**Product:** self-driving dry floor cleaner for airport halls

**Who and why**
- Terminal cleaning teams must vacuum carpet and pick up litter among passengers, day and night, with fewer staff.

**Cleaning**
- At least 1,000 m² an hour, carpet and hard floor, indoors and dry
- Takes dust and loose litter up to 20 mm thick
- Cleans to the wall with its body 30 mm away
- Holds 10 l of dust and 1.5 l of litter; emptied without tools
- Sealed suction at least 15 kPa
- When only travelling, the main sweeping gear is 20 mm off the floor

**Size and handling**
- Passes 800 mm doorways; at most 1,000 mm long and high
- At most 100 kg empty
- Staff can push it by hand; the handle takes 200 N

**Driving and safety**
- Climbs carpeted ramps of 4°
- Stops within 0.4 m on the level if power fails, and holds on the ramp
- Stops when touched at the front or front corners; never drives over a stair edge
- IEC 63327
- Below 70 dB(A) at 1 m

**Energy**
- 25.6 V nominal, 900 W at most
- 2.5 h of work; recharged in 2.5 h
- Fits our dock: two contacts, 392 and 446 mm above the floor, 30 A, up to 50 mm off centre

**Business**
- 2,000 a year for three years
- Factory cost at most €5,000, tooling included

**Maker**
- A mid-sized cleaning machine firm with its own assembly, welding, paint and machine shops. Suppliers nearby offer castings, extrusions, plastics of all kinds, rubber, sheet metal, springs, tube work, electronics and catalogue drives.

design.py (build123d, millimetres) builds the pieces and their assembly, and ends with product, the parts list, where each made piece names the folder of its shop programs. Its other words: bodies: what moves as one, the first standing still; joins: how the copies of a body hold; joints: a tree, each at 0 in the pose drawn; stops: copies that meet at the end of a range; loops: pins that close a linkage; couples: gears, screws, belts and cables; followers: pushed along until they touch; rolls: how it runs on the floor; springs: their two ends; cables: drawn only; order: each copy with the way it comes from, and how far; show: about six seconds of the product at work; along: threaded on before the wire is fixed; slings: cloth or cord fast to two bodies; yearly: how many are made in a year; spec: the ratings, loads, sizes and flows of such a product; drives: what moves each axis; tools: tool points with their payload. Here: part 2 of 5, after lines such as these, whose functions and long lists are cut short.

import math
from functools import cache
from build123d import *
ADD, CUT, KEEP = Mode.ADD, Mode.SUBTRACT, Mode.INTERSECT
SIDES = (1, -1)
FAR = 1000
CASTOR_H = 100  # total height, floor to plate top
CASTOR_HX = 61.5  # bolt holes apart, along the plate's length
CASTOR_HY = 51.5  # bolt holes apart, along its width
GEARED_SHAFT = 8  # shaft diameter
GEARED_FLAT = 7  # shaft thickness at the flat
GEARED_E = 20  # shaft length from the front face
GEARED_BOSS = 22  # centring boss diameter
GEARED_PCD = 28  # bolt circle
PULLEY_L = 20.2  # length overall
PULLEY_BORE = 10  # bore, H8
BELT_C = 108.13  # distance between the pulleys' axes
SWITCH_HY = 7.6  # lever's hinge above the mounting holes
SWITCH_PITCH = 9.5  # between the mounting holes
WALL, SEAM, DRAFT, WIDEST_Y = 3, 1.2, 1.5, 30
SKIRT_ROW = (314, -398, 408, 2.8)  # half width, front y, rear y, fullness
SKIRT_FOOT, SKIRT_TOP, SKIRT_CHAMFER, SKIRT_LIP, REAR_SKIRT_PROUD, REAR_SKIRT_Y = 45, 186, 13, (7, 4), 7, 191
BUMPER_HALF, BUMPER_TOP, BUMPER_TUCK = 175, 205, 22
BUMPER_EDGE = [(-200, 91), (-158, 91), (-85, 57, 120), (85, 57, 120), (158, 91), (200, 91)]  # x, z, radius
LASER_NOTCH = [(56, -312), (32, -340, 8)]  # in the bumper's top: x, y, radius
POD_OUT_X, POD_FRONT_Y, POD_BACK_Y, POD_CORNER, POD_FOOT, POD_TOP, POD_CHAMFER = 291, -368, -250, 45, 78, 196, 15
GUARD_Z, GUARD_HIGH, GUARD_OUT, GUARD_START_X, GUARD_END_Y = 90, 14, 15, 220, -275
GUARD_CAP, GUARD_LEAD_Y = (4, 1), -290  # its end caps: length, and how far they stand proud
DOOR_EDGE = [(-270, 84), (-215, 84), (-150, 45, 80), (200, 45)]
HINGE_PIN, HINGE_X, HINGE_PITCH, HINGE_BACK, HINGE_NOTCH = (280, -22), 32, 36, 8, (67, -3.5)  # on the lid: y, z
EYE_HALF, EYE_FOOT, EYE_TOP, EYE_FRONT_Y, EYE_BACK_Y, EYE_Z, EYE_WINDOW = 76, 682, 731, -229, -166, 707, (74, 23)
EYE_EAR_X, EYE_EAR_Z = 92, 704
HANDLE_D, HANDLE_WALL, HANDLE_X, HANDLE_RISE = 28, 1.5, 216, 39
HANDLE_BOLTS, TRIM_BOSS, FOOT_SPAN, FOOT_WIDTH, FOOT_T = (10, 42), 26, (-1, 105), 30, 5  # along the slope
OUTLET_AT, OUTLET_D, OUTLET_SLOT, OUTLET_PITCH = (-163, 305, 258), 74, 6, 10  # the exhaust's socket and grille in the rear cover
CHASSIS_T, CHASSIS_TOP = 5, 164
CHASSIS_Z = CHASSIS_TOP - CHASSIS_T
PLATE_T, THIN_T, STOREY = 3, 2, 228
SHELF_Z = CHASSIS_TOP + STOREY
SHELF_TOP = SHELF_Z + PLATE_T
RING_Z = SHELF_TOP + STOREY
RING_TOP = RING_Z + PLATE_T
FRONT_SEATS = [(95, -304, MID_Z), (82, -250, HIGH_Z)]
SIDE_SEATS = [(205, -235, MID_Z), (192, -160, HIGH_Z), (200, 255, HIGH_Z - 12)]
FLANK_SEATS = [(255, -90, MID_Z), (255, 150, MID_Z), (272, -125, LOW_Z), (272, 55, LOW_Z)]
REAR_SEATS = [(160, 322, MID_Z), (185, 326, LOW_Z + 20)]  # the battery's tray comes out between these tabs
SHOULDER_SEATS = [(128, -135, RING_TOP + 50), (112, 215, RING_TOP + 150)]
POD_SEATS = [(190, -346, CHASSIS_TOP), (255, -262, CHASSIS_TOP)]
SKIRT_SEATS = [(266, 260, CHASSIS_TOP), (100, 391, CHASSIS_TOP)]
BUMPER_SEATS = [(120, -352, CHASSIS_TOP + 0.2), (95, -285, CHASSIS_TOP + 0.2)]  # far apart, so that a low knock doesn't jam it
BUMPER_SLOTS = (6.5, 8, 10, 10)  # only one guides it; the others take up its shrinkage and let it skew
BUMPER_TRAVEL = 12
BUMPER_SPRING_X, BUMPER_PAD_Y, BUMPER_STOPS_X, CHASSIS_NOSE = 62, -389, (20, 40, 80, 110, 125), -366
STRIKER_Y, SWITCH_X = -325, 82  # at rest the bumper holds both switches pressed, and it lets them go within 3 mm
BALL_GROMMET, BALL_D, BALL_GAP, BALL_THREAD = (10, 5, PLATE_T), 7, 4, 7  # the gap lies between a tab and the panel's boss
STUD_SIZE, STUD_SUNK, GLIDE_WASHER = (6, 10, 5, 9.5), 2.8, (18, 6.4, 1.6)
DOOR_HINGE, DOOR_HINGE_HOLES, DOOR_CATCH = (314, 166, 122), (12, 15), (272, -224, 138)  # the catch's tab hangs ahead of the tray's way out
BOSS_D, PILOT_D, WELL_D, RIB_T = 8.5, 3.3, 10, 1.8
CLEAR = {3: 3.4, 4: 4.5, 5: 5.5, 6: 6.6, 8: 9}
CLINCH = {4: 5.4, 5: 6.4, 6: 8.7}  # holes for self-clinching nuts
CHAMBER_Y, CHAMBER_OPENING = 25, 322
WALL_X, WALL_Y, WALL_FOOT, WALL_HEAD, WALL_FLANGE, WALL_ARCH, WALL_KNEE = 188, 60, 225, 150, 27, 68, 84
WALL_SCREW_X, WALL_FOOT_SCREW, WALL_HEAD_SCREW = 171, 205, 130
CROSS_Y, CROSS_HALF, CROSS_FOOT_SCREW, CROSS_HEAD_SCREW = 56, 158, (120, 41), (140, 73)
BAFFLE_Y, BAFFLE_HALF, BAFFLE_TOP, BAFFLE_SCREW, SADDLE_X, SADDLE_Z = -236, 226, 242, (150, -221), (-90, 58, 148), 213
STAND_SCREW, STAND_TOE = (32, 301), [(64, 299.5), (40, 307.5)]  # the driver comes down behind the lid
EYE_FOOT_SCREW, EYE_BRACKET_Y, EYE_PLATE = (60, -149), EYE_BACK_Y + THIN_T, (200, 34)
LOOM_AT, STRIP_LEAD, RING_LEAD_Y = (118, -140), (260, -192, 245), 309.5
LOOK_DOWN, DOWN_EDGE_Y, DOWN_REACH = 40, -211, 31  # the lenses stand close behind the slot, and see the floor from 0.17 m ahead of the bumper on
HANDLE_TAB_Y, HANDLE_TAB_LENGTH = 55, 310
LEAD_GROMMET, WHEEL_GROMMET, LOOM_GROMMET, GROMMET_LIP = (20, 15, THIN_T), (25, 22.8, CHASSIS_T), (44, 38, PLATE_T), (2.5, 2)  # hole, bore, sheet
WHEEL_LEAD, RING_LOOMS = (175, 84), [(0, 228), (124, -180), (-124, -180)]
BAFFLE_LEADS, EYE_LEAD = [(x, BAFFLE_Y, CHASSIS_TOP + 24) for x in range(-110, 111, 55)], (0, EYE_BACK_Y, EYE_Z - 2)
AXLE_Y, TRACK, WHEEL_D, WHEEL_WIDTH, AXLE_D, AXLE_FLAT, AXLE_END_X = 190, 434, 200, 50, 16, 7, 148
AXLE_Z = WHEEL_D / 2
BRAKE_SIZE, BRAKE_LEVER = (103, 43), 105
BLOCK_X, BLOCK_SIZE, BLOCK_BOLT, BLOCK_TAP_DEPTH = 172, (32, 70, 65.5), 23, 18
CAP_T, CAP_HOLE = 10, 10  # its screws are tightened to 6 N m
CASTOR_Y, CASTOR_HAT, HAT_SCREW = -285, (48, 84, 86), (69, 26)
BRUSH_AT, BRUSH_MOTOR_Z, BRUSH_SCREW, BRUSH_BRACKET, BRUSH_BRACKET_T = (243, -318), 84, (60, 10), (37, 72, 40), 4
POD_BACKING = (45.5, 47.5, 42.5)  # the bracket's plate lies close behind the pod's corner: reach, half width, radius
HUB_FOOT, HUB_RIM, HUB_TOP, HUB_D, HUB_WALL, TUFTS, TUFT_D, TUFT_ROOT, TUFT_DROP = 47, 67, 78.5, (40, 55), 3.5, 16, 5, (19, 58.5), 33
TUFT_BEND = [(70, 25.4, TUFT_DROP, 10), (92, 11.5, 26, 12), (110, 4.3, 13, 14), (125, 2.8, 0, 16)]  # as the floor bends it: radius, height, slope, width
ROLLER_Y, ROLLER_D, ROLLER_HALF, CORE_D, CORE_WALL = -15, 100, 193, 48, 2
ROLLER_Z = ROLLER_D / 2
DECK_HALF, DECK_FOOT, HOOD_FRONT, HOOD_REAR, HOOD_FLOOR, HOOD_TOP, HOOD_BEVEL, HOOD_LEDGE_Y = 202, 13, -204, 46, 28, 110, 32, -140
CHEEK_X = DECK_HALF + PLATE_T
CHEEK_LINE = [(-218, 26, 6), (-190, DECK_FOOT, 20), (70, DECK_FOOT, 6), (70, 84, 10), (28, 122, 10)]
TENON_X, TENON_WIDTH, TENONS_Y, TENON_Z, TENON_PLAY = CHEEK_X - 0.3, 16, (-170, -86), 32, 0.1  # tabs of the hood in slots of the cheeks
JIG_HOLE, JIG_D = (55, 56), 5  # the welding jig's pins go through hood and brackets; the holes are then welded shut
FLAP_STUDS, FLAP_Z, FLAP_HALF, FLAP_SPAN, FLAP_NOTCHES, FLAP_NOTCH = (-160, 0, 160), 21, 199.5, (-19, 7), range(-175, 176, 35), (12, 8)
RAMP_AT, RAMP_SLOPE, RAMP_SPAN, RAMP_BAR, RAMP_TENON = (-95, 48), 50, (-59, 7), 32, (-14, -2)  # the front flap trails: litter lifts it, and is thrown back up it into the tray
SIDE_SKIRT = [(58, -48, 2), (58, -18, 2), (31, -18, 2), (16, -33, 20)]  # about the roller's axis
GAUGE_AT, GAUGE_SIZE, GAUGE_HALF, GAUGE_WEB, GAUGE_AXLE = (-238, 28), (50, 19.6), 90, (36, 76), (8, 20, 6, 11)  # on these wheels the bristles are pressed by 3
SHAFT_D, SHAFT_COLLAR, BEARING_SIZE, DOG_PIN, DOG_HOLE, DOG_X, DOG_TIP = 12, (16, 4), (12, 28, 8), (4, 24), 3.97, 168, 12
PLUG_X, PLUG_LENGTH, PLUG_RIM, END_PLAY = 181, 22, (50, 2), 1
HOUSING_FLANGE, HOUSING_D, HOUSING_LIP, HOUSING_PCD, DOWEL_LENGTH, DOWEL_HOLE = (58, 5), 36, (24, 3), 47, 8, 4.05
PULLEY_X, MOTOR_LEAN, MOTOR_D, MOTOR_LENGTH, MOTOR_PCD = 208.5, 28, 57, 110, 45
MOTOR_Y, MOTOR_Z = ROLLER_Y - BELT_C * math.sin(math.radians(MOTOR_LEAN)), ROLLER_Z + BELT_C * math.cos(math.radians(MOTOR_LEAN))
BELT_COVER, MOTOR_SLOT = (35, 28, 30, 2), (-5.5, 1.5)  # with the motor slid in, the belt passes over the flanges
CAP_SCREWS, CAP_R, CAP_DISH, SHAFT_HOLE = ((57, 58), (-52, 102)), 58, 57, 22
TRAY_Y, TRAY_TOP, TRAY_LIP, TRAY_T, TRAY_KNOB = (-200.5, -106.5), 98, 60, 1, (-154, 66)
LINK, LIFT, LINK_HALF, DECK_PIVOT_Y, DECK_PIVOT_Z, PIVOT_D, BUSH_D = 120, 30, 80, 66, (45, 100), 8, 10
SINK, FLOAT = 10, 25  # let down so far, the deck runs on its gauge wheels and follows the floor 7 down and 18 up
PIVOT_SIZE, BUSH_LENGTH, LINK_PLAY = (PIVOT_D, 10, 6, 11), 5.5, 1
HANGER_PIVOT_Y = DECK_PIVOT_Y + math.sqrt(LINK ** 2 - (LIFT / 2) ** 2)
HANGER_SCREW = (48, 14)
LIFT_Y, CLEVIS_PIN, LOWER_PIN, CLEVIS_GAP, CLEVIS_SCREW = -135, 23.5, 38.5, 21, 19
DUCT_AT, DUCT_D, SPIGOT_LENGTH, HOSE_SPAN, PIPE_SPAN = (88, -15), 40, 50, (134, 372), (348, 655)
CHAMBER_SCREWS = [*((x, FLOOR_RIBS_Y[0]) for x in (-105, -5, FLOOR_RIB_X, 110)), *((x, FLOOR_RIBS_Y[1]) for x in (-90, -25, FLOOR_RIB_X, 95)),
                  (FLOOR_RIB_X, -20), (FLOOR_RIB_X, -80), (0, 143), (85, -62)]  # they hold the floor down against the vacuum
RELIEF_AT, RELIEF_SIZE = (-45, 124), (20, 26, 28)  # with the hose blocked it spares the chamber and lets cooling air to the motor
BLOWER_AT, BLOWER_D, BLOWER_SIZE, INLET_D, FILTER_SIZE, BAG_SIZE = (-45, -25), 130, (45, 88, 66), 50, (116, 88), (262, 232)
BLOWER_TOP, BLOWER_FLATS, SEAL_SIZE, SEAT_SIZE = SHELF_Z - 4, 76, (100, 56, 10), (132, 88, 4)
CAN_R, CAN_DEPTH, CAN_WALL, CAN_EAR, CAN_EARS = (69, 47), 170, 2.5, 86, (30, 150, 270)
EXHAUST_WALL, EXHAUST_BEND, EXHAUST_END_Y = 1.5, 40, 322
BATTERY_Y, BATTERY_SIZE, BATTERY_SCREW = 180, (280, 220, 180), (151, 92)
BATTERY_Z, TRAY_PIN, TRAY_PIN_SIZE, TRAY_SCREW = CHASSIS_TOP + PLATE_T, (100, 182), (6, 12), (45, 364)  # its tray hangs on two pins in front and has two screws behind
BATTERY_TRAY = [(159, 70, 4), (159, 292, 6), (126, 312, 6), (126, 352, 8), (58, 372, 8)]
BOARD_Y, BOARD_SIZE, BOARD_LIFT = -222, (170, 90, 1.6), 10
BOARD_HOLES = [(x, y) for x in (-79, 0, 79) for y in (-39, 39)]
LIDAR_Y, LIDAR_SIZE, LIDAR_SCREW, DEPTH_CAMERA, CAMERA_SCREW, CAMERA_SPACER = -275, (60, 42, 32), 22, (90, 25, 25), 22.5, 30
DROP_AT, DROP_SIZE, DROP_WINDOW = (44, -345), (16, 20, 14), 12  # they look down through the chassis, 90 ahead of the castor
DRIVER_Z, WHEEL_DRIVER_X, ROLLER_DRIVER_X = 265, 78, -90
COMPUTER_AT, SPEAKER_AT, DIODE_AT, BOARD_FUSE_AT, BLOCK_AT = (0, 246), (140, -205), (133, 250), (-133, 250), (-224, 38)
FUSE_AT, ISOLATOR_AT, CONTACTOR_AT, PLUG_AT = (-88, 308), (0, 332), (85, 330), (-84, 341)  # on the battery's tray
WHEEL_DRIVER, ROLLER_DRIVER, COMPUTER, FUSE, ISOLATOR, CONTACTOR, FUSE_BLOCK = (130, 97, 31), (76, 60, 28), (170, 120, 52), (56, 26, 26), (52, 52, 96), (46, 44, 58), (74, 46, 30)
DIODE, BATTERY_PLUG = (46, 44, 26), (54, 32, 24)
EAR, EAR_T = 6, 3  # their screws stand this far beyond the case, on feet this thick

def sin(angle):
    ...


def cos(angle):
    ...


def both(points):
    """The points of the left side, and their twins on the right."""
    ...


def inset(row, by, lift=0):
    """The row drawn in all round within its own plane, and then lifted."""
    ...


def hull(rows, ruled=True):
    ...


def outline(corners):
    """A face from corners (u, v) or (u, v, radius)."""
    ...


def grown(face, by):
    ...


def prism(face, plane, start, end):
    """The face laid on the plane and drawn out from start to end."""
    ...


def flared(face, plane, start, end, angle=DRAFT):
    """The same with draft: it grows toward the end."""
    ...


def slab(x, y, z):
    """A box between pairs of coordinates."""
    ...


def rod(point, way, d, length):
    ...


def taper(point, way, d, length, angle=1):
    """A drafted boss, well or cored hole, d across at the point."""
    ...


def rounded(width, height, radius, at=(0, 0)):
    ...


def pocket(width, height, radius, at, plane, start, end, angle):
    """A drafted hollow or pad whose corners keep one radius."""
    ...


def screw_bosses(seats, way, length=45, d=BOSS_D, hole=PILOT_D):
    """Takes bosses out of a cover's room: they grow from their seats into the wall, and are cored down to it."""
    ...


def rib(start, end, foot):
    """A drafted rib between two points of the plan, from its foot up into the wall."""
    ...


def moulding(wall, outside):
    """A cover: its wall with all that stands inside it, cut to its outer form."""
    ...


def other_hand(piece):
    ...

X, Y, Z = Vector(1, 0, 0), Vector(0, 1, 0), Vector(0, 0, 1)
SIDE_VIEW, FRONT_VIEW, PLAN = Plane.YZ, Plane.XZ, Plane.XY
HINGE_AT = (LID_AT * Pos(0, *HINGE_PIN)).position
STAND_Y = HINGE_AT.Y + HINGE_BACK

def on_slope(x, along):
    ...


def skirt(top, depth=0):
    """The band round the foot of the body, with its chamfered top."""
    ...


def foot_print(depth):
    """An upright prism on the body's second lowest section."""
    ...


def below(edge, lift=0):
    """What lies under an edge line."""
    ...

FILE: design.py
def bumper_wall():
    arm_x, arm_y, arm_z = BUMPER_SEATS[1]
    with BuildPart() as room:
        add(skirt(BUMPER_TOP, WALL))
        screw_bosses(both(BUMPER_SEATS), Z, 50, 11, 6.04)  # for M5 inserts
        add([rib((x, -420), (x, BUMPER_PAD_Y - 0.1), 150) for x, in both([(BUMPER_SPRING_X + step,) for step in (-4, 4)])], mode=CUT)  # the springs bear on these
        add([rib((x, -420), (x, CHASSIS_NOSE - BUMPER_TRAVEL - 0.14), 150) for x in (0, *(side * x for x in BUMPER_STOPS_X for side in SIDES))], mode=CUT)  # these pass a knock to the chassis
        add([rib((side * arm_x, -420), (side * arm_x, arm_y - 4.5), arm_z) for side in SIDES], mode=CUT)  # these slide on it
        add([rib((side * (SWITCH_X + 2), STRIKER_Y), (side * arm_x, STRIKER_Y), arm_z) for side in SIDES], mode=CUT)  # and these lie behind the switches' levers
    with BuildPart() as tuck:
        add([foot_print(BUMPER_TUCK), prism(symmetric(LASER_NOTCH), PLAN, 0, 300)])
        add([prism(rounded(16, 100, 7, (side * arm_x, arm_y - 42)), PLAN, 0, 300) for side in SIDES], mode=CUT)
    with BuildPart() as wall:
        add(slab((-BUMPER_HALF, BUMPER_HALF), (-430, arm_y + 10), (0, 230)))
        add(prism(below(BUMPER_EDGE), FRONT_VIEW, 200, 500), mode=CUT)
        add(tuck.part, mode=CUT)
        add(room.part, mode=CUT)
    return wall.part


def bumper_outside():
    with BuildPart() as outside:
        add(prism(below(BUMPER_EDGE, SKIRT_LIP[1]), FRONT_VIEW, 200, 500))
        add(skirt(BUMPER_TOP, -SKIRT_LIP[0]), mode=KEEP)
        add(skirt(BUMPER_TOP))
    return outside.part


def make_bumper():
    return moulding(bumper_wall(), bumper_outside())


def pod_plan(by=0):
    corners = [(120, POD_FRONT_Y), (POD_OUT_X, POD_FRONT_Y, POD_CORNER), (POD_OUT_X, POD_BACK_Y - 32, 40), (POD_OUT_X - 40, POD_BACK_Y + 55), (120, POD_BACK_Y + 55)]
    return grown(outline(corners), by)


def pod_form(depth=0):
    rows = [(POD_FOOT - 40, 1.6 - depth), (POD_TOP - POD_CHAMFER - depth * 0.4, -depth), (POD_TOP - depth, -POD_CHAMFER - depth * 0.4)]
    return Solid.make_loft([PLAN.offset(z) * pod_plan(by).outer_wire() for z, by in rows], True)


def pod_wall():
    with BuildPart() as room:
        add(pod_form(WALL))
        screw_bosses(POD_SEATS, Z)
        add([rib(Vector(x, y) + way * 3, Vector(x, y) + way * 50, z + 2) for (x, y, z), way in zip(POD_SEATS, (-Y, X))], mode=CUT)
    with BuildPart() as wall:
        add(flared(outline([(BUMPER_HALF + 3, -400), (320, -400), (320, POD_BACK_Y - 1), (BUMPER_HALF + 3, POD_BACK_Y - 1)]), PLAN, POD_FOOT, 220, 0.7))
        add(foot_print(10), mode=CUT)
        add(room.part, mode=CUT)
        add(prism(Pos(GUARD_LEAD_Y, 0) * symmetric([(2.5, POD_FOOT - 1), (2, GUARD_Z + 2, 1.9)]), SIDE_VIEW, POD_OUT_X - 10, POD_OUT_X + 10), mode=CUT)  # the guard's lead
    return wall.part


@cache
def make_pod_left():
    return moulding(pod_wall(), pod_form())


def make_pod_right():
    return other_hand(make_pod_left())


def guard_band(out, length):
    """The band round the pod between the guard's ends, or between places so far short of them."""
    with BuildSketch() as band:
        add(pod_plan(out))
        add(pod_plan(1.15), mode=CUT)
        add(outline([(GUARD_START_X + length, -400), (340, -400), (340, GUARD_END_Y - length), (GUARD_START_X + length, GUARD_END_Y - length)]), mode=KEEP)
    return band.sketch


def make_pod_guard():
    """The switching edge round a pod's foot, about its own middle plane."""
    length, proud = GUARD_CAP
    with BuildPart() as guard:
        extrude(guard_band(GUARD_OUT, 0), amount=GUARD_HIGH / 2, both=True)
        rim = [edge for edge in guard.edges() if abs(abs(edge.center().Z) - GUARD_HIGH / 2) < 0.01 and pod_plan().distance_to(edge) > GUARD_OUT]
        fillet(rim, 4)
        extrude(guard_band(GUARD_OUT + proud, 0) - guard_band(GUARD_OUT + 2 * proud, length), amount=GUARD_HIGH / 2 + proud, both=True)
    return guard.part


def door_pad(by=0):
    x, y, z = DOOR_HINGE
    return pocket(48 + 2 * by, 56 + 2 * by, 4 + by, (y, z), SIDE_VIEW, x + by, 290, 10)


def under_door(lift=0):
    """What lies under the door's lower edge, which falls outward as its draft."""
    return Solid.extrude(SIDE_VIEW.offset(240) * below(DOOR_EDGE, lift + 2), (100, 0, -3))


def door_wall():
    x, y, z = DOOR_HINGE
    with BuildPart() as room:
        add(skirt(SKIRT_TOP, WALL))
        add(door_pad(-WALL + 0.1))
        screw_bosses([DOOR_CATCH], X, 40, 15, 10.3)  # for the magnet
        for level in (z - 24, z, z + 24):  # ribs behind the hinge
            rows = ((x - 16, y - 46, RIB_T), (x + 8, y - 240, RIB_T + 0.5))
            add(Solid.make_loft([SIDE_VIEW.offset(out) * outline([(start, level - t / 2), (y + 5, level - t / 2), (y + 5, level + t / 2), (start, level + t / 2)]).outer_wire() for out, start, t in rows], True), mode=CUT)
    with BuildPart() as wall:
        add(slab((240, 340), (POD_BACK_Y + 2, y - SEAM), (0, SKIRT_TOP - 4)))
        add(under_door(), mode=CUT)
        add(room.part, mode=CUT)
        add([rod((280, y - DOOR_HINGE_HOLES[0], z + side * DOOR_HINGE_HOLES[1]), X, CLEAR[3], 60) for side in SIDES], mode=CUT)
    return wall.part


def door_outside():
    with BuildPart() as outside:
        add(under_door(SKIRT_LIP[1]))
        add(skirt(SKIRT_TOP, -SKIRT_LIP[0]), mode=KEEP)
        add(skirt(SKIRT_TOP))
        add(door_pad())
    return outside.part


@cache
def make_door_left():
    return moulding(door_wall(), door_outside())


def make_door_right():
    return other_hand(make_door_left())


def rear_skirt_form(depth=0):
    row = inset((SKIRT_TOP, SKIRT_TOP, *SKIRT_ROW), -REAR_SKIRT_PROUD)
    return hull([inset(row, depth - 3, -SKIRT_TOP), inset(row, depth, -SKIRT_CHAMFER - depth * 0.4), inset(row, SKIRT_CHAMFER + depth * 0.4, -depth)])


def rear_skirt_wall():
    with BuildPart() as room:
        add(rear_skirt_form(WALL))
        screw_bosses(both(SKIRT_SEATS), Z)
    with BuildPart() as wall:
        add(slab((-350, 350), (REAR_SKIRT_Y, 450), (SKIRT_FOOT, 220)))
        add(foot_print(-2.5), mode=CUT)
        add(room.part, mode=CUT)
    return wall.part


def make_rear_skirt():
    return moulding(rear_skirt_wall(), rear_skirt_form())


# ---- Frame. Sheet is bent over a radius of one thickness; holes of a screw's own size are tapped, or take a press-in stud

def folded(points, t):
    """The section of a bent strip whose middle runs through the points."""
    points = [Vector(point) for point in points]
    normals = [Z.cross((b - a).normalized()) for a, b in zip(points, points[1:])]
    sides = []
    for side in SIDES:
        corners = []
        for point, before, after in zip(points, [normals[0], *normals], [*normals, normals[-1]]):
            corner, turn = point + (before + after) * (side * t / 2 / (1 + before.dot(after))), before.cross(after).Z
            corners.append((corner.X, corner.Y, *([t if turn * side > 0 else 2 * t] if abs(turn) > 1e-6 else [])))
        sides.append(corners)
    return outline(sides[0] + sides[1][::-1])


def tab(seat, way, plate_z, t, hole, width=24, beyond=10):
    """Adds a tab that is bent up or down from a plate's edge; its outer face lies on the seat."""
    seat = Vector(seat)
    end = seat.Z + math.copysign(beyond, seat.Z - plate_z)
    across = Plane((seat.X, seat.Y, 0), x_dir=way, z_dir=way.cross(Z))
    add(prism(folded([(-2 * t - 2, plate_z + t / 2), (-t / 2, plate_z + t / 2), (-t / 2, end)], t), across, -width / 2, width / 2))
    if hole:
        drill([seat + way], -way, hole, t + 2)


def drill(points, way, d, depth):
    add([rod(point, way, d, depth) for point in points], mode=CUT)


def holes(points, d):
    """Takes round holes out of the sketch."""
    with Locations([tuple(point)[:2] for point in points]):
        Circle(d / 2, mode=CUT)


def symmetric(corners):
    """A face from the corners of its left half."""
    return outline([*corners, *((-x, *rest) for x, *rest in corners[::-1])])


def grid(at, dx, dy):
    return [(at[0] + i * dx, at[1] + j * dy) for i in (SIDES if dx else [0]) for j in (SIDES if dy else [0])]


def circle(at, r, angles):
    return [(at[0] + r * cos(angle), at[1] + r * sin(angle)) for angle in angles]


def feet(at, size, turned=False):
    """The two screws of a bought case."""
    return grid(at, *(size[0] / 2 + EAR, 0)[::-1 if turned else 1])


WALL_FEET, WALL_HEADS = grid((0, WALL_Y), WALL_SCREW_X, WALL_FOOT_SCREW), grid((0, WALL_Y), WALL_SCREW_X, WALL_HEAD_SCREW)
BLOCK_BOLTS = grid((0, AXLE_Y), BLOCK_X, BLOCK_BOLT)
HANGER_SCREWS = grid((0, HANGER_PIVOT_Y + 8), *HANGER_SCREW)
BRUSH_SCREWS = grid((0, BRUSH_AT[1]), BRUSH_AT[0] - BRUSH_SCREW[0], BRUSH_SCREW[1])
SWITCHES_AT = both([(SWITCH_X, STRIKER_Y - RIB_T / 2 - SWITCH_HY - 0.2)])
SWITCH_SCREWS = [point for at in SWITCHES_AT for point in grid(at, SWITCH_PITCH / 2, 0)]
DROP_SCREWS = [point for at in both([DROP_AT]) for point in feet(at, DROP_SIZE)]
POWER_SCREWS, BATTERY_STUDS = feet(BLOCK_AT, FUSE_BLOCK, True), grid((0, BATTERY_Y), *BATTERY_SCREW)
UNIT_STUDS = [*feet(FUSE_AT, FUSE), *feet(ISOLATOR_AT, ISOLATOR), *feet(CONTACTOR_AT, CONTACTOR), *feet(PLUG_AT, BATTERY_PLUG)]
TRAY_PINS = both([(TRAY_PIN[0], CROSS_Y, TRAY_PIN[1])])
SHELF_UNIT_SCREWS = [*feet(COMPUTER_AT, COMPUTER), *feet(DIODE_AT, DIODE, True), *feet(BOARD_FUSE_AT, FUSE, True), *grid(SPEAKER_AT, 0, 31)]
DRIVER_SCREWS = [*feet((WHEEL_DRIVER_X, DRIVER_Z), WHEEL_DRIVER), *feet((ROLLER_DRIVER_X, DRIVER_Z), ROLLER_DRIVER)]
BOARD_POSTS = [(x, BOARD_Y + y) for x, y in BOARD_HOLES]
HANDLE_TAB_X = HANDLE_X - HANDLE_D / 2 - FOOT_T
MUFFLER_STUDS, CLEVIS_SCREWS = circle(BLOWER_AT, CAN_EAR, CAN_EARS), grid((0, LIFT_Y), 0, CLEVIS_SCREW)
DOWN_SEAT = Plane(Plane((0, DOWN_EDGE_Y - 4, RING_Z + PLATE_T / 2), x_dir=-X, z_dir=(0, -cos(LOOK_DOWN), -sin(LOOK_DOWN))) * Pos(0, -DOWN_REACH, PLATE_T / 2))


def make_chassis():
    t, (hinge_x, hinge_y, hinge_z) = CHASSIS_T, DOOR_HINGE
    side_x, rear_y = DOOR_CATCH[0] - 2 * t, REAR_SEATS[1][1] - 2 * t
    spring = [(BUMPER_SPRING_X + dx, y) for dx, y in ((-8, CHASSIS_NOSE), (-8, -359), (-3, -359), (-3, -376), (3, -376), (3, -359), (8, -359), (8, CHASSIS_NOSE))]
    edge = [*spring, (133, CHASSIS_NOSE, 6), (156, -344, 6), (180, -344, 3), (180, -354, 3), (216, -354, 6), (216, -292, 6), (side_x + 4, -292, 6), (side_x + 4, -255, 6), (side_x, -240), (side_x, 105, 10),
            (hinge_x - 2 * t, hinge_y - 8), (hinge_x - 2 * t, hinge_y + 25), (294, 228, 6), (276, 266, 10), (246, 296, 10), (205, rear_y, 10), (132, rear_y, 6), (110, 400, 6)]
    with BuildPart() as chassis:
        with BuildSketch(PLAN.offset(CHASSIS_Z)):
            add(symmetric(edge))
            with Locations(both([(TRACK / 2, AXLE_Y)])):
                RectangleRounded(WHEEL_WIDTH + 8, 172, 8, mode=CUT)
            with Locations((-180, MOTOR_Y + 3)):  # the roller's motor rises through here, and the belt's cover comes off sideways
                RectangleRounded(244, 88, 8, mode=CUT)
            with Locations((0, LIFT_Y)):
                RectangleRounded(56, 76, 8, mode=CUT)
            for (x, y, _), width in zip(both(BUMPER_SEATS), BUMPER_SLOTS):  # their front ends lie level, and stop the studs
                with Locations((x, y + BUMPER_TRAVEL / 2 + 0.5)):
                    RectangleRounded(width, BUMPER_TRAVEL + STUD_SIZE[0] + 1, STUD_SIZE[0] / 2, mode=CUT)
            holes(both([DROP_AT]), DROP_WINDOW)
            holes([DUCT_AT], 68)
            holes(both([WHEEL_LEAD]), WHEEL_GROMMET[0])
            holes([*WALL_FEET, *both([CROSS_FOOT_SCREW]), *HANGER_SCREWS, *BRUSH_SCREWS, *grid((0, CASTOR_Y), *HAT_SCREW), *both([BAFFLE_SCREW, TRAY_SCREW])], 5)
            holes(POWER_SCREWS, 4)
            holes(DROP_SCREWS, 3)
            holes(SWITCH_SCREWS, 2)
            holes(BLOCK_BOLTS, CLEAR[8])
            holes([*both(POD_SEATS + SKIRT_SEATS), *grid((0, LIDAR_Y), LIDAR_SCREW, 0)], 5.1)
        extrude(amount=t)
        for side in SIDES:
            for x, y, z in FLANK_SEATS[2:]:
                tab((side * x, y, z), X * side, CHASSIS_Z, t, 4)
            tab((side * REAR_SEATS[1][0], *REAR_SEATS[1][1:]), Y, CHASSIS_Z, t, 4)
            tab((side * DOOR_CATCH[0], *DOOR_CATCH[1:]), X * side, CHASSIS_Z, t, 0)
            tab((side * hinge_x, hinge_y + DOOR_HINGE_HOLES[0], hinge_z), X * side, CHASSIS_Z, t, 0, 22, 26)
            drill([(side * (hinge_x + 1), y, z) for y, z in grid((hinge_y + DOOR_HINGE_HOLES[0], hinge_z), 0, DOOR_HINGE_HOLES[1])], -X * side, 3, t + 2)
    return chassis.part


def cover_tabs(plate_z, fronts, sides, rears):
    for seats, way in ((fronts, -Y), (sides, X), (rears, Y)):
        for (x, y, z), hole in seats:
            for side in SIDES:
                tab((side * x, y, z), Vector(side * way.X, way.Y), plate_z, PLATE_T, hole, 22)


def make_shelf():
    front, side, flank, rear, bend = FRONT_SEATS[0], SIDE_SEATS[0], FLANK_SEATS[0], REAR_SEATS[0], 2 * PLATE_T
    edge = [(114, front[1] + bend, 5), (side[0] - bend, side[1] - 16), (side[0] - bend, side[1] + 18), (flank[0] - bend, -140, 10), (flank[0] - bend, 175, 10), (196, 296, 10), (178, rear[1] - bend)]
    with BuildPart() as shelf:
        with BuildSketch(PLAN.offset(SHELF_Z)):
            add(symmetric(edge))
            holes([BLOWER_AT], SEAL_SIZE[0] + 4)
            holes([DUCT_AT], DUCT_D + 10)
            holes([SPEAKER_AT], 44)
            holes([RELIEF_AT], RELIEF_SIZE[2] + 4)
            holes(both([LOOM_AT]), LOOM_GROMMET[0])
            holes(WALL_FEET, CLINCH[5])
            holes([*WALL_HEADS, *both([CROSS_HEAD_SCREW])], CLEAR[6])
            holes(MUFFLER_STUDS + CLEVIS_SCREWS, 5)
            holes(CHAMBER_SCREWS, CLEAR[4])
            holes(SHELF_UNIT_SCREWS, CLINCH[4])
            holes(BOARD_POSTS, 3)
        extrude(amount=PLATE_T)
        cover_tabs(SHELF_Z, [(front, BALL_GROMMET[0])], [(side, BALL_GROMMET[0]), *((seat, CLINCH[4]) for seat in FLANK_SEATS[:2])], [(rear, CLINCH[4])])
    return shelf.part


def make_top_ring():
    t, front, (_, side, rear) = PLATE_T, FRONT_SEATS[1], SIDE_SEATS
    handle_x = HANDLE_TAB_X - 2 * t
    edge = [(66, DOWN_EDGE_Y, 3), (66, front[1] + 2 * t), (98, front[1] + 2 * t), (side[0] - 2 * t, side[1] - 16), (side[0] - 2 * t, side[1] + 20), (handle_x, side[1] + 40), (handle_x, 215), (rear[0] - 2 * t, 235), (rear[0] - 2 * t, rear[1] + 15), (110, 320, 10)]
    with BuildPart() as ring:
        with BuildSketch(PLAN.offset(RING_Z)):
            add(symmetric(edge))
            holes([(0, CHAMBER_Y)], CHAMBER_OPENING)
            holes(RING_LOOMS, LOOM_GROMMET[0])
            holes(WALL_HEADS, CLEAR[6])
            holes(both([EYE_FOOT_SCREW, STAND_SCREW]), CLINCH[6])
            holes(both(SHOULDER_SEATS), CLINCH[5])
        extrude(amount=t)
        cover_tabs(RING_Z, [(front, BALL_GROMMET[0])], [(side, BALL_GROMMET[0]), (rear, BALL_GROMMET[0])], [])
        for hand in SIDES:
            boss = on_slope(hand * HANDLE_TAB_X, TRIM_BOSS)
            tab((boss.X, HANDLE_TAB_Y, boss.Z), X * hand, RING_Z, t, 0, HANDLE_TAB_LENGTH, 20)
            drill([boss + X * hand], -X * hand, BALL_GROMMET[0], t + 2)
            drill([on_slope(hand * (HANDLE_TAB_X + 1), along) for along in HANDLE_BOLTS], -X * hand, CLINCH[6], t + 2)
        root, long = (DOWN_EDGE_Y - 4, RING_Z + t / 2), DOWN_REACH + 7  # the downward camera's seat
        add(prism(folded([(DOWN_EDGE_Y + 3, root[1]), root, (root[0] - long * sin(LOOK_DOWN), root[1] + long * cos(LOOK_DOWN))], t), SIDE_VIEW, -36, 36))
        drill([DOWN_SEAT.from_local_coords((hand * CAMERA_SCREW, 0, 1)) for hand in SIDES], -DOWN_SEAT.z_dir, CLEAR[3], t + 2)
    return ring.part


def make_frame_wall():
    """Its web's outer face lies on x = 0, and it stands on z = 0 on two feet."""
    t, inset_x = PLATE_T, WALL_SCREW_X - WALL_X
    side = [(WALL_FOOT - 40, -1), (WALL_FOOT, -1), (WALL_FOOT, WALL_KNEE), (WALL_HEAD, STOREY - 30), (WALL_HEAD, STOREY + 1)]
    arch = [(WALL_FOOT - 40, WALL_ARCH, 20)]
    with BuildPart() as wall:
        add(prism(folded([(-WALL_FLANGE, t / 2), (-t / 2, t / 2), (-t / 2, STOREY - t / 2), (-WALL_FLANGE, STOREY - t / 2)], t), FRONT_VIEW, -WALL_FOOT, WALL_FOOT))
        with BuildSketch(SIDE_VIEW.offset(1)):
            add(symmetric([*arch, *side]))
            with Locations(both([(68, 146)])):
                RectangleRounded(104, 96, 14, mode=CUT)
        extrude(amount=-WALL_FLANGE - 2, mode=KEEP)
        drill([(inset_x, y * WALL_FOOT_SCREW, -1) for y in SIDES], Z, CLEAR[5], t + 2)
        drill([(inset_x, y * WALL_HEAD_SCREW, STOREY + 1) for y in SIDES], -Z, CLINCH[6], t + 2)
    return wall.part


def make_cross_wall():
    t, web = THIN_T, CROSS_Y + THIN_T / 2
    with BuildPart() as wall:
        add(prism(folded([(CROSS_Y - WALL_FLANGE, CHASSIS_TOP + t / 2), (web, CHASSIS_TOP + t / 2), (web, SHELF_Z - t / 2), (CROSS_Y + WALL_FLANGE + t, SHELF_Z - t / 2)], t), SIDE_VIEW, -CROSS_HALF, CROSS_HALF))
        drill([(x, y, CHASSIS_Z) for x, y in both([CROSS_FOOT_SCREW])], Z, CLEAR[5], 10)
        drill([(x, y, SHELF_TOP) for x, y in both([CROSS_HEAD_SCREW])], -Z, CLINCH[6], 10)
        drill([(x, CROSS_Y - 1, z) for x, z in DRIVER_SCREWS], Y, CLINCH[4], t + 2)
        drill(TRAY_PINS, Y, TRAY_PIN_SIZE[0], t)
        drill([(OUTLET_AT[0], CROSS_Y, OUTLET_AT[2])], Y, DUCT_D + 2 * EXHAUST_WALL + 2, t)  # the exhaust hose
    return wall.part


def angle_bracket(y, foot_z, top, half, foot_y, t):
    """An upright whose front face lies at y, on a foot that reaches to foot_y."""
    return prism(folded([(foot_y, foot_z + t / 2), (y + t / 2, foot_z + t / 2), (y + t / 2, top)], t), SIDE_VIEW, -half, half)


def make_slot_baffle():
    with BuildPart() as baffle:
        add(angle_bracket(BAFFLE_Y, CHASSIS_TOP, BAFFLE_TOP, BAFFLE_HALF, BAFFLE_SCREW[1] + 11, THIN_T))
        drill([(x, y, CHASSIS_Z) for x, y in both([BAFFLE_SCREW])], Z, CLEAR[5], 10)
        drill([(x, BAFFLE_Y - 1, SADDLE_Z) for x in SADDLE_X], Y, CLEAR[4], 4)
        drill(BAFFLE_LEADS, Y, LEAD_GROMMET[0], THIN_T)  # leads of all that lies in front
    return baffle.part


def make_camera_bracket():
    top = EYE_Z + 12
    with BuildPart() as bracket:
        add(angle_bracket(EYE_BRACKET_Y, RING_TOP, top, EYE_PLATE[0] / 2, EYE_FOOT_SCREW[1] + 10, THIN_T))
        drill([(x, y, RING_Z) for x, y in both([EYE_FOOT_SCREW])], Z, CLEAR[6], 10)
        drill([(side * EYE_EAR_X, EYE_BRACKET_Y, EYE_EAR_Z) for side in SIDES], Y, CLINCH[4], THIN_T)
        add(prism(rounded(2 * CAMERA_SCREW + 20, 62, 6, (0, top)), FRONT_VIEW, -EYE_BRACKET_Y, -EYE_BRACKET_Y - THIN_T), mode=CUT)  # clear of the plate's screws and grommet
    return bracket.part


def make_camera_plate():
    """The camera is screwed to it on the bench. Its origin lies behind the lenses."""
    with BuildPart() as plate:
        with BuildSketch():
            with Locations((0, EYE_LEAD[2] - EYE_Z)):
                RectangleRounded(*EYE_PLATE, 4)
                Circle(LEAD_GROMMET[0] / 2, mode=CUT)
            holes(both([(CAMERA_SCREW, 0)]), CLEAR[3])
            holes(both([(EYE_EAR_X, EYE_EAR_Z - EYE_Z)]), CLEAR[4])
        extrude(amount=THIN_T)
    return plate.part


def make_battery_tray():
    t, front = PLATE_T, CROSS_Y + THIN_T + 1
    with BuildPart() as tray:
        with BuildSketch(PLAN.offset(CHASSIS_TOP)):
            add(symmetric(BATTERY_TRAY))
            with Locations((0, BATTERY_Y)):
                RectangleRounded(BATTERY_SIZE[0] - 80, BATTERY_SIZE[1] - 44, 15, mode=CUT)
            holes(BATTERY_STUDS, 5)
            holes(UNIT_STUDS, 4)
            holes(both([TRAY_SCREW]), CLEAR[6])
        extrude(amount=t)
        add(angle_bracket(front, CHASSIS_TOP, TRAY_PIN[1] + 10, TRAY_PIN[0] + 30, BATTERY_TRAY[0][1] + 2, t))
        drill(TRAY_PINS, Y, CLEAR[6], 12)
    return tray.part


def stand_screws():
    return both([(HINGE_X + side * HINGE_PITCH / 2, STAND_Y, HINGE_AT.Z - HINGE_PITCH / 2) for side in SIDES])


def make_hinge_stand():
    t, half = PLATE_T, STAND_TOE[0][0]
    with BuildPart() as stand:
        add(angle_bracket(STAND_Y, RING_TOP, HINGE_AT.Z - 9, half, STAND_TOE[1][1], t))
        add(prism(symmetric([(half, STAND_Y), *STAND_TOE]), PLAN, RING_TOP, FAR), mode=KEEP)
        for side in SIDES:  # stiffening flanges
            add(prism(folded([(side * (half - 2), STAND_Y + t / 2), (side * (half + 1.5 * t), STAND_Y + t / 2), (side * (half + 1.5 * t), STAND_Y - 22)], t), PLAN, RING_TOP + 14, HINGE_AT.Z - 48))
        drill([(x, y, RING_Z) for x, y in both([STAND_SCREW])], Z, CLEAR[6], 10)
        drill([Vector(point) - Y for point in stand_screws()], Y, CLINCH[6], t + 2)
    return stand.part


# ---- Running gear

def make_axle_block():
    """Its origin lies on the axle, which runs along x."""
    wide, long, high = BLOCK_SIZE
    top = CHASSIS_Z - AXLE_Z
    with BuildPart() as block:
        with BuildSketch(SIDE_VIEW):
            with Locations((0, top - high / 2)):
                Rectangle(long, high)
            with Locations((0, -AXLE_D / 2)):
                SlotCenterToCenter(AXLE_D, AXLE_D, rotation=90, mode=CUT)
        extrude(amount=wide / 2, both=True)
        for z, way in ((top, -Z), (top - high, Z)):
            drill([(0, side * BLOCK_BOLT, z) for side in SIDES], way, 8, BLOCK_TAP_DEPTH)
            drill([(0, side * BLOCK_BOLT, z) for side in SIDES], way, 6.8, BLOCK_TAP_DEPTH + 4)
    return block.part


def make_axle_cap():
    with BuildPart() as cap:
        with BuildSketch():
            RectangleRounded(*BLOCK_SIZE[:2], 4)
            holes(grid((0, 0), 0, BLOCK_BOLT), CAP_HOLE)
        extrude(amount=CAP_T)
    return cap.part


def make_hub_stator():
    """The hub motor's axle and stator; the axle points to -x, with its flat downward."""
    inner, outer = AXLE_END_X - TRACK / 2, WHEEL_WIDTH / 2 + BRAKE_SIZE[1]
    with BuildPart() as stator:
        add([rod((inner, 0, 0), X, AXLE_D - 0.05, outer - inner), rod((BLOCK_X + BLOCK_SIZE[0] / 2 - TRACK / 2, 0, 0), X, 22, 3.5), rod((-15, 0, 0), X, 140, 30)])
        add(slab((inner, BLOCK_X + BLOCK_SIZE[0] / 2 - TRACK / 2), (-10, 10), (-10, -AXLE_FLAT)), mode=CUT)
    return stator.part


def make_hub_rotor():
    half = WHEEL_WIDTH / 2
    with BuildPart() as rotor:
        with BuildSketch():
            add(outline([(-half, 8.05), (-half, 30), (4 - half, 40), (4 - half, 82), (half - 4, 82), (half - 4, 40), (half, 30), (half, 8.05), (16, 8.05), (16, 71), (-16, 71), (-16, 8.05)]))
        revolve(axis=Axis.X)
    return rotor.part


def make_wheel_brake():
    """It is keyed to the axle's outer end, and its springs clamp a disc of the hub. Its back lies on z = 0; the release lever points to +x."""
    (d, long), bore = BRAKE_SIZE, (AXLE_D - 0.05) / 2
    with BuildPart() as brake:
        add(turned([(bore, 0), (d / 2, 0), (d / 2, 6), (d / 2 - 4, 6), (d / 2 - 4, 13), (d / 2, 13), (d / 2, long, 2), (bore, long)]))
        add([rod((d / 2 - 2, 0, long - 14), X, 8, BRAKE_LEVER - d / 2), rod((BRAKE_LEVER - 25, 0, long - 14), X, 14, 25)])
    return brake.part


def make_tyre():
    half = WHEEL_WIDTH / 2
    with BuildPart() as tyre:
        with BuildSketch():
            add(outline([(-half, 82), (half, 82), (half, WHEEL_D / 2, 8), (-half, WHEEL_D / 2, 8)]))
        revolve(axis=Axis.X)
    return tyre.part


def make_castor_bracket():
    (leg, brim, long), t, high = CASTOR_HAT, PLATE_T, CHASSIS_Z - CASTOR_H
    half = [(leg + t / 2, t / 2), (leg + t / 2, high - t / 2), (brim, high - t / 2)]
    with BuildPart() as bracket:
        add(prism(folded([*((-x, z) for x, z in half[::-1]), *half], t), FRONT_VIEW, -long / 2, long / 2))
        drill([(x, y, -1) for x, y in grid((0, 0), CASTOR_HY / 2, CASTOR_HX / 2)], Z, CLEAR[8], t + 2)
        drill([(x, y, high + 1) for x, y in grid((0, 0), *HAT_SCREW)], -Z, CLEAR[5], t + 2)
    return bracket.part


def make_brush_bracket():
    """Its origin is the middle of the gear motor's face. Its plate takes a knock on the pod to the chassis."""
    (web, tail, wide), (nose, half, corner), t, high = BRUSH_BRACKET, POD_BACKING, BRUSH_BRACKET_T, CHASSIS_Z - BRUSH_MOTOR_Z
    root = 3 * t - web
    with BuildPart() as bracket:
        add(prism(folded([(0, -t / 2), (-web, -t / 2), (-web, high - t / 2), (-tail, high - t / 2)], t), FRONT_VIEW, -wide / 2, wide / 2))
        add(prism(outline([(root, -half, 5), (nose, -half, corner), (nose, half, corner), (root, half, 5)]), PLAN, -t, 0))
        drill([(0, 0, 1)], -Z, GEARED_BOSS + 0.2, t + 2)
        with BuildSketch(PLAN.offset(1)), PolarLocations(GEARED_PCD / 2 - 2.5, 4, 45):  # the screws' slots open into the pilot
            SlotCenterToCenter(5, 3.2)
        extrude(amount=-t - 2, mode=CUT)
        drill([(-BRUSH_SCREW[0], side * BRUSH_SCREW[1], high + 1) for side in SIDES], -Z, CLEAR[5], t + 2)
    return bracket.part

def tuft_places():
    return [Rot(0, 0, k * 360 / TUFTS) * Pos(TUFT_ROOT[0], 0, TUFT_ROOT[1]) * Rot(0, 90 + TUFT_DROP, 0) for k in range(TUFTS)]


def brush_hub_outside():
    with BuildPart() as outside:
        add(Solid.make_cone(HUB_D[0] / 2, HUB_D[1] / 2, HUB_RIM - HUB_FOOT, PLAN.offset(HUB_FOOT)))
        add(slab((-60, 60), (-60, 60), (HUB_RIM, 120)))
        add(taper((0, 0, BRUSH_MOTOR_Z - GEARED_E - 6), -Z, 7, 20), mode=CUT)
    return outside.part


def brush_hub_wall():
    end = BRUSH_MOTOR_Z - GEARED_E
    with BuildPart() as wall:
        add(slab((-40, 40), (-40, 40), (HUB_FOOT - 5, HUB_RIM)))
        add(Solid.make_cone(HUB_D[0] / 2 - HUB_WALL + 1, HUB_D[1] / 2 - HUB_WALL, HUB_RIM - HUB_FOOT - HUB_WALL + 0.01, PLAN.offset(HUB_FOOT + HUB_WALL)), mode=CUT)
        add(taper((0, 0, HUB_TOP), -Z, 13.5, HUB_TOP - HUB_FOOT, 0.6))
        with BuildSketch(PLAN.offset(end)):  # the bore, with its flat
            Circle(GEARED_SHAFT / 2 + 0.05)
            with Locations((GEARED_FLAT - GEARED_SHAFT / 2 + 5.05, 0)):
                Rectangle(10, 10, mode=CUT)
        extrude(amount=20, taper=-0.6, mode=CUT)
        drill([(0, 0, end)], -Z, 6.1, 3)  # for the magnet
    return wall.part


def make_brush_hub():
    with BuildPart() as hub:
        add(moulding(brush_hub_wall(), brush_hub_outside()))
        add([place * rod((0, 0, -3), Z, TUFT_D, 15) for place in tuft_places()], mode=CUT)
    return hub.part


def make_tuft():
    with BuildPart() as tuft:
        for along in (0, 12):
            with BuildSketch(PLAN.offset(along)):
                Ellipse(TUFT_D / 2 - 0.05, TUFT_D / 2 - 0.05)
        for r, z, slope, wide in TUFT_BEND:
            with BuildSketch(Plane(tuft_places()[0].inverse() * Pos(r, 0, z) * Rot(0, 90 + slope, 0))):
                Ellipse(2.75, wide / 2)
        loft(ruled=True)
    return tuft.part


# ---- Roller deck

ROLLER, MOTOR = (ROLLER_Y, ROLLER_Z), (MOTOR_Y, MOTOR_Z)
BELT_PLANE = Plane((-CHEEK_X, *ROLLER), x_dir=(0, -sin(MOTOR_LEAN), cos(MOTOR_LEAN)), z_dir=-X)  # x runs toward the motor
HOUSING_SCREWS, MOTOR_SCREWS = circle((0, 0), HOUSING_PCD / 2, (60, 180, 300)), circle((BELT_C, 0), MOTOR_PCD / 2, range(45, 360, 90))
BELT_COVER_SCREWS, HOUSING_DOWELS = [(20, 43), (20, -43)], circle((0, 0), HOUSING_PCD / 2, (120, 240))
RAMP = Plane((0, *RAMP_AT), x_dir=X, z_dir=(0, -sin(RAMP_SLOPE), -cos(RAMP_SLOPE)))  # the ramp bar's underside; y runs up it


def hood_tenons(reach, play=0):
    """Two in the hood's top and one in its back."""
    along, across = TENON_WIDTH / 2 + play, THIN_T / 2 + play
    top, back = HOOD_TOP - THIN_T / 2, HOOD_REAR - THIN_T / 2
    return [*(slab((-reach, reach), (y - along, y + along), (top - across, top + across)) for y in TENONS_Y), slab((-reach, reach), (back - across, back + across), (TENON_Z - along, TENON_Z + along))]


def cheek_slots():
    low, high = RAMP_TENON
    add([*hood_tenons(CHEEK_X, TENON_PLAY), RAMP.location * slab((-CHEEK_X, CHEEK_X), (low - TENON_PLAY, high + TENON_PLAY), (-THIN_T - TENON_PLAY, TENON_PLAY))], mode=CUT)


def jig_holes(y, depth):
    drill([(x, y, z) for x, z in both([JIG_HOLE])], Y, JIG_D, depth)


def make_hood():
    t, m = THIN_T, THIN_T / 2
    line = [(HOOD_LEDGE_Y, HOOD_FLOOR + m), (HOOD_FRONT + m, HOOD_FLOOR + m), (HOOD_FRONT + m, HOOD_TOP - m), (HOOD_REAR - HOOD_BEVEL - m, HOOD_TOP - m), (HOOD_REAR - m, HOOD_TOP - HOOD_BEVEL - m), (HOOD_REAR - m, DECK_FOOT)]
    with BuildPart() as hood:
        add(prism(folded(line, t), SIDE_VIEW, -DECK_HALF, DECK_HALF))
        add(hood_tenons(TENON_X))
        drill([(*DUCT_AT, HOOD_TOP + 1)], -Z, DUCT_D + 0.2, t + 2)  # the spigot stands in this
        drill([(x, y, HOOD_TOP + 1) for x, y in CLEVIS_SCREWS], -Z, CLEAR[5], t + 2)
        drill([(x, HOOD_REAR - t, FLAP_Z) for x in FLAP_STUDS], Y, 4, t)
        jig_holes(HOOD_FRONT, HOOD_REAR - HOOD_FRONT)
    return hood.part


def make_ramp_bar():
    (low, high), half = RAMP_TENON, RAMP_BAR / 2
    with BuildPart() as bar:
        with BuildSketch():
            add(symmetric([(DECK_HALF, -half), (DECK_HALF, low), (TENON_X, low), (TENON_X, high), (DECK_HALF, high), (DECK_HALF, half)]))
            holes([(x, 0) for x in FLAP_STUDS], 4)
        extrude(amount=THIN_T)
    return bar.part


def make_gauge_bracket():
    t, leg, (y, z), (low, high) = PLATE_T, GAUGE_HALF - PLATE_T / 2, GAUGE_AT, GAUGE_WEB
    front, root = y - 11, HOOD_FRONT - 2 * t - 4
    with BuildPart() as bracket:
        add(prism(folded([(-leg, front), (-leg, HOOD_FRONT - t / 2), (leg, HOOD_FRONT - t / 2), (leg, front)], t), PLAN, z - 11, high))
        add(prism(outline([(0, low), (root, low, 4), (y + 10, z - 11, 8), (front, z - 11, 10), (front, z + 12, 10), (root, high, 6), (0, high)]), SIDE_VIEW, -100, 100), mode=KEEP)
        drill([(-100, y, z)], X, 6.2, 200)
        jig_holes(HOOD_FRONT - t, t)
    return bracket.part


def make_gauge_wheel():
    (d, wide), bore = GAUGE_SIZE, GAUGE_AXLE[0] / 2 + 0.1
    return turned([(bore, 0), (8, 0), (8, 3), (18, 3), (18, 1), (d / 2, 1, 3), (d / 2, wide - 1, 3), (18, wide - 1), (18, wide - 3), (8, wide - 3), (8, wide), (bore, wide)])


def make_drive_cheek():
    ear = [(MOTOR_Y + 36, CHEEK_LINE[-1][1], 6), (MOTOR_Y + 34, MOTOR_Z + 34, 20), (MOTOR_Y - 34, MOTOR_Z + 34, 20), (MOTOR_Y - 36, CHEEK_LINE[-1][1], 6)]
    with BuildPart() as cheek:
        add(prism(outline([*CHEEK_LINE, *ear, (CHEEK_LINE[0][0], CHEEK_LINE[-1][1], 6)]), SIDE_VIEW, -CHEEK_X, -DECK_HALF))
        with BuildSketch(BELT_PLANE):
            Circle(SHAFT_HOLE / 2)
            with Locations(HOUSING_SCREWS):
                Circle(CLEAR[4] / 2)
            with Locations(HOUSING_DOWELS):
                Circle(DOWEL_HOLE / 2)
            with Locations(BELT_COVER_SCREWS):
                Circle(1.5)
            with Locations((sum(MOTOR_SLOT) / 2, 0)):  # slots, to tighten the belt
                with Locations(MOTOR_SCREWS):
                    SlotCenterToCenter(MOTOR_SLOT[1] - MOTOR_SLOT[0], CLEAR[4])
                with Locations((BELT_C, 0)):
                    SlotCenterToCenter(MOTOR_SLOT[1] - MOTOR_SLOT[0], 25.4)
        extrude(amount=-PLATE_T, mode=CUT)
        cheek_slots()
        drill([(-CHEEK_X, *TRAY_KNOB)], X, 10.2, PLATE_T)  # the tray's magnet
    return cheek.part


def make_idler_cheek():
    front, rear, sill = TRAY_Y[0] - 1, TRAY_Y[1] + 1, HOOD_FLOOR + THIN_T - 0.5
    with BuildPart() as cheek:
        with BuildSketch(SIDE_VIEW.offset(DECK_HALF)):
            add(outline([*CHEEK_LINE, (CHEEK_LINE[0][0], CHEEK_LINE[-1][1], 6)]))
            with Locations((ROLLER_Y, 0)):
                SlotCenterToCenter(ROLLER_D, ROLLER_D + 4, rotation=90, mode=CUT)
            add(outline([(y, z, 1) for y, z in ((front, sill), (rear, sill), (rear, TRAY_TOP + 2), (front, TRAY_TOP + 2))]), mode=CUT)
            holes(CAP_SCREWS, CLINCH[5])
        extrude(amount=PLATE_T)
        cheek_slots()
    return cheek.part


def make_link_bracket():
    t, leg, (low, high) = PLATE_T, LINK_HALF - PLATE_T / 2, DECK_PIVOT_Z
    back, front = DECK_PIVOT_Y + 12, HOOD_REAR + 2 * t + 2
    with BuildPart() as bracket:
        add(prism(folded([(-leg, back), (-leg, HOOD_REAR + t / 2), (leg, HOOD_REAR + t / 2), (leg, back)], t), PLAN, low - 13, high + 12))
        add(prism(outline([(0, low - 13), (back, low - 13, 10), (back, high + 12, 10), (front + 2, high + 12, 8), (front, 74), (0, 74)]), SIDE_VIEW, -100, 100), mode=KEEP)
        drill([(-100, DECK_PIVOT_Y, z) for z in DECK_PIVOT_Z], X, 6.2, 200)
        jig_holes(HOOD_REAR, t)
    return bracket.part


def make_link_hanger():
    t, leg, low = PLATE_T, LINK_HALF - PLATE_T / 2, DECK_PIVOT_Z[0] + LIFT / 2 - 13
    front, back = HANGER_PIVOT_Y - 16, HANGER_PIVOT_Y + 32
    with BuildPart() as hanger:
        add(prism(folded([(-leg, low), (-leg, CHASSIS_Z - t / 2), (leg, CHASSIS_Z - t / 2), (leg, low)], t), FRONT_VIEW, -back, -front))
        add(prism(outline([(front, 170), (front, low, 10), (HANGER_PIVOT_Y + 14, low, 10), (back, 135), (back, 170)]), SIDE_VIEW, -100, 100), mode=KEEP)
        drill([(-100, HANGER_PIVOT_Y, z + LIFT / 2) for z in DECK_PIVOT_Z], X, 6.2, 200)
        drill([(x, y, CHASSIS_TOP) for x, y in HANGER_SCREWS], -Z, CLEAR[5], 12)
    return hanger.part


def make_link():
    """A yoke: two arms and the web that keeps them from twisting. Its front pivot is the x axis."""
    t, leg, top = PLATE_T, LINK_HALF + LINK_PLAY + 1 + PLATE_T / 2, 22
    arm = [(-12, -12, 11), (LINK + 12, -12, 11), (LINK + 12, 12, 11), (LINK - 28, 12), (LINK - 28, 30), (28, 30), (28, 12), (-12, 12, 11)]
    with BuildPart() as link:
        add(prism(folded([(-leg, -12), (-leg, top - t / 2), (leg, top - t / 2), (leg, -12)], t), FRONT_VIEW, -LINK - 12, 12))
        add(prism(outline(arm), SIDE_VIEW, -100, 100), mode=KEEP)
        drill([(-100, y, 0) for y in (0, LINK)], X, BUSH_D, 200)
    return link.part


def clevis(pin, slot):
    """The pin lies so high over its foot, and may sink by the slot's length."""
    t, leg, top = THIN_T, (CLEVIS_GAP + THIN_T) / 2, pin + 9
    half = CLEVIS_SCREW + 8
    with BuildPart() as fork:
        add(prism(folded([(-leg, top), (-leg, t / 2), (leg, t / 2), (leg, top)], t), FRONT_VIEW, -half, half))
        add(prism(symmetric([(half, -1), (half, 13), (9, top, 6)]), SIDE_VIEW, -20, 20), mode=KEEP)
        with BuildSketch(SIDE_VIEW), Locations((0, pin - slot / 2)):
            if slot:
                SlotCenterToCenter(slot - 0.3, 6.3, rotation=90)
            else:
                Circle(6.3 / 2)
        extrude(amount=20, both=True, mode=CUT)
        drill([(0, side * CLEVIS_SCREW, -1) for side in SIDES], Z, CLEAR[5], t + 2)
    return fork.part


def make_clevis():
    return clevis(CLEVIS_PIN, 0)


def make_lower_clevis():
    return clevis(LOWER_PIN, FLOAT)


def flap_edge(span, notches=()):
    """A flap's corners. The air comes in along the floor, through the notches of the front one."""
    (low, high), (wide, deep) = span, FLAP_NOTCH
    teeth = [(x + side * wide / 2, y, 1.5) for x in notches for side, y in ((-1, low), (-1, low + deep), (1, low + deep), (1, low))]
    return [(-FLAP_HALF, low, 2), *teeth, (FLAP_HALF, low, 2), (FLAP_HALF, high, 2), (-FLAP_HALF, high, 2)]


def flat_strip(face):
    with BuildPart() as strip:
        with BuildSketch():
            add(face)
            holes([(x, 0) for x in FLAP_STUDS], CLEAR[4])
        extrude(amount=THIN_T)
    return strip.part


def make_front_flap():
    return flat_strip(outline(flap_edge(RAMP_SPAN, FLAP_NOTCHES)))


def make_rear_flap():
    return flat_strip(outline(flap_edge(FLAP_SPAN)))


def make_flap_bar():
    return flat_strip(rounded(2 * FLAP_HALF, 2 * FLAP_SPAN[1], 2))


def side_skirt_edge():
    return [*SIDE_SKIRT, *((-x, *rest) for x, *rest in SIDE_SKIRT[::-1])]


def make_side_skirt():
    with BuildPart() as strip:
        with BuildSketch():
            add(outline(side_skirt_edge()))
        extrude(amount=THIN_T)
    return strip.part


def tube(d, wall, length):
    with BuildPart() as piece:
        with BuildSketch():
            Circle(d / 2)
            Circle(d / 2 - wall, mode=CUT)
        extrude(amount=length)
    return piece.part


def make_spigot():
    return tube(DUCT_D, 1.5, SPIGOT_LENGTH)


def make_roller_core():
    return tube(CORE_D, CORE_WALL, 2 * ROLLER_HALF)


def make_bristles():
    """Eight rows on a backing sleeve, set in a chevron."""
    with BuildSketch() as rows:
        Circle(CORE_D / 2 + 2)
        with PolarLocations(ROLLER_D / 4, 8):
            Rectangle(ROLLER_D / 2 - 0.3, 7)
        Circle(CORE_D / 2 + 0.05, mode=CUT)
    with BuildPart() as bristles:
        add([Solid.extrude_linear_with_rotation(rows.face(), (0, 0, 0), Z * side * ROLLER_HALF, side * 45) for side in SIDES])
    return bristles.part


def turned(profile):
    """A piece revolved about z from corners (radius, z)."""
    with BuildPart() as piece:
        with BuildSketch(Plane.XZ):
            add(outline(profile))
        revolve(axis=Axis.Z)
    return piece.part


PLUG_SLEEVE, PLUG_SLOT = ROLLER_HALF - PLUG_X, PLUG_X - DOG_X + DOG_PIN[0] / 2 + END_PLAY


def roller_plug_outside():
    r, rim = CORE_D / 2 - CORE_WALL - 0.02, PLUG_RIM[0] / 2
    with BuildPart() as outside:
        add(turned([(0, -20), (rim + 0.1, -20), (rim, -PLUG_SLEEVE), (r, -PLUG_SLEEVE), (r - 0.3, PLUG_LENGTH - 1), (r - 1, PLUG_LENGTH), (r - 2.5, PLUG_LENGTH), (r - 2.8, 3), (9, 3), (8.7, PLUG_LENGTH), (0, PLUG_LENGTH)]))
        add(pocket(DOG_PIN[1] + 7, DOG_PIN[0] + 5, 2, (0, 0), PLAN, PLUG_SLOT + 2.5, 1, 0.6))
    return outside.part


def roller_plug_wall():
    end = PLUG_SLEEVE + PLUG_RIM[1]
    with BuildPart() as wall:
        add(rod((0, 0, -end), Z, PLUG_RIM[0] + 4, PLUG_LENGTH + 2 + end))
        add(taper((0, 0, 0), -Z, HOUSING_D + 3, end + 1), mode=CUT)  # it turns round the bearing housing
        add(taper((0, 0, PLUG_LENGTH + 3), -Z, SHAFT_D + 0.1, 30, 0.7), mode=CUT)
        add(taper((0, 0, 2.4), -Z, SHAFT_D + 0.2, 3, 45), mode=CUT)  # a funnel finds the shaft
        add(pocket(DOG_PIN[1] + 2, DOG_PIN[0] + 0.2, 1, (0, 0), PLAN, PLUG_SLOT, -1, 0.6), mode=CUT)
    return wall.part


def make_roller_plug():
    """Its hub's outer face lies on z = 0, and its rim stops on the core's end. The slot takes the shaft's cross pin."""
    return moulding(roller_plug_wall(), roller_plug_outside())


def make_bearing_housing():
    """Its flange lies on z = 0, against the cheek or the end cap. Both 6001 bearings sit in the one 28 H7 bore."""
    (flange, thick), (lip, lip_t), seat, depth = HOUSING_FLANGE, HOUSING_LIP, BEARING_SIZE[1] / 2, 2 * BEARING_SIZE[2]
    end = depth + lip_t
    with BuildPart() as housing:
        add(turned([(seat + 0.5, 0), (flange / 2, 0), (flange / 2, thick), (HOUSING_D / 2, thick), (HOUSING_D / 2, end - 0.5), (HOUSING_D / 2 - 0.5, end), (lip / 2, end), (lip / 2, depth), (seat, depth), (seat, 0.5)]))
        drill([(x, -y, 0) for x, y in HOUSING_SCREWS], Z, 4, thick)
        drill([(x, y, 0) for x, y in HOUSING_DOWELS], Z, DOG_HOLE, thick)
    return housing.part


def shaft_profile():
    """From the dog's tip at z = 0 to past the circlip's groove (DIN 471, 12). The bearing seat is k5."""
    r, fit, collar = SHAFT_D / 2 - 0.02, SHAFT_D / 2 + 0.003, DOG_TIP + PLUG_X - DOG_X + 1
    seat = collar + SHAFT_COLLAR[1]
    groove = seat + 2 * BEARING_SIZE[2]
    return [(0, 0), (r - 1, 0), (r, 1), (r, collar), (SHAFT_COLLAR[0] / 2, collar), (SHAFT_COLLAR[0] / 2, seat), (fit, seat), (fit, groove), (5.75, groove), (5.75, groove + 1.1), (r, groove + 1.1), (r, groove + 3), (r - 0.5, groove + 3.5)]


SHAFT_X = DOG_X - DOG_TIP
DRIVE_END = PULLEY_X + PULLEY_L + 1 - SHAFT_X


def drive_shaft_profile():
    start, r = shaft_profile(), PULLEY_BORE / 2 - 0.01
    return [*start, (r, start[-1][1]), (r, DRIVE_END - 0.5), (r - 0.5, DRIVE_END), (0, DRIVE_END)]


def idler_shaft_profile():
    start = shaft_profile()
    return [*start, (0, start[-1][1])]


def make_drive_shaft():
    with BuildPart() as shaft:
        add(turned(drive_shaft_profile()))
        drill([(-10, 0, DOG_TIP)], X, DOG_HOLE, 20)
    return shaft.part


def make_idler_shaft():
    with BuildPart() as shaft:
        add(turned(idler_shaft_profile()))
        drill([(-10, 0, DOG_TIP)], X, DOG_HOLE, 20)
    return shaft.part
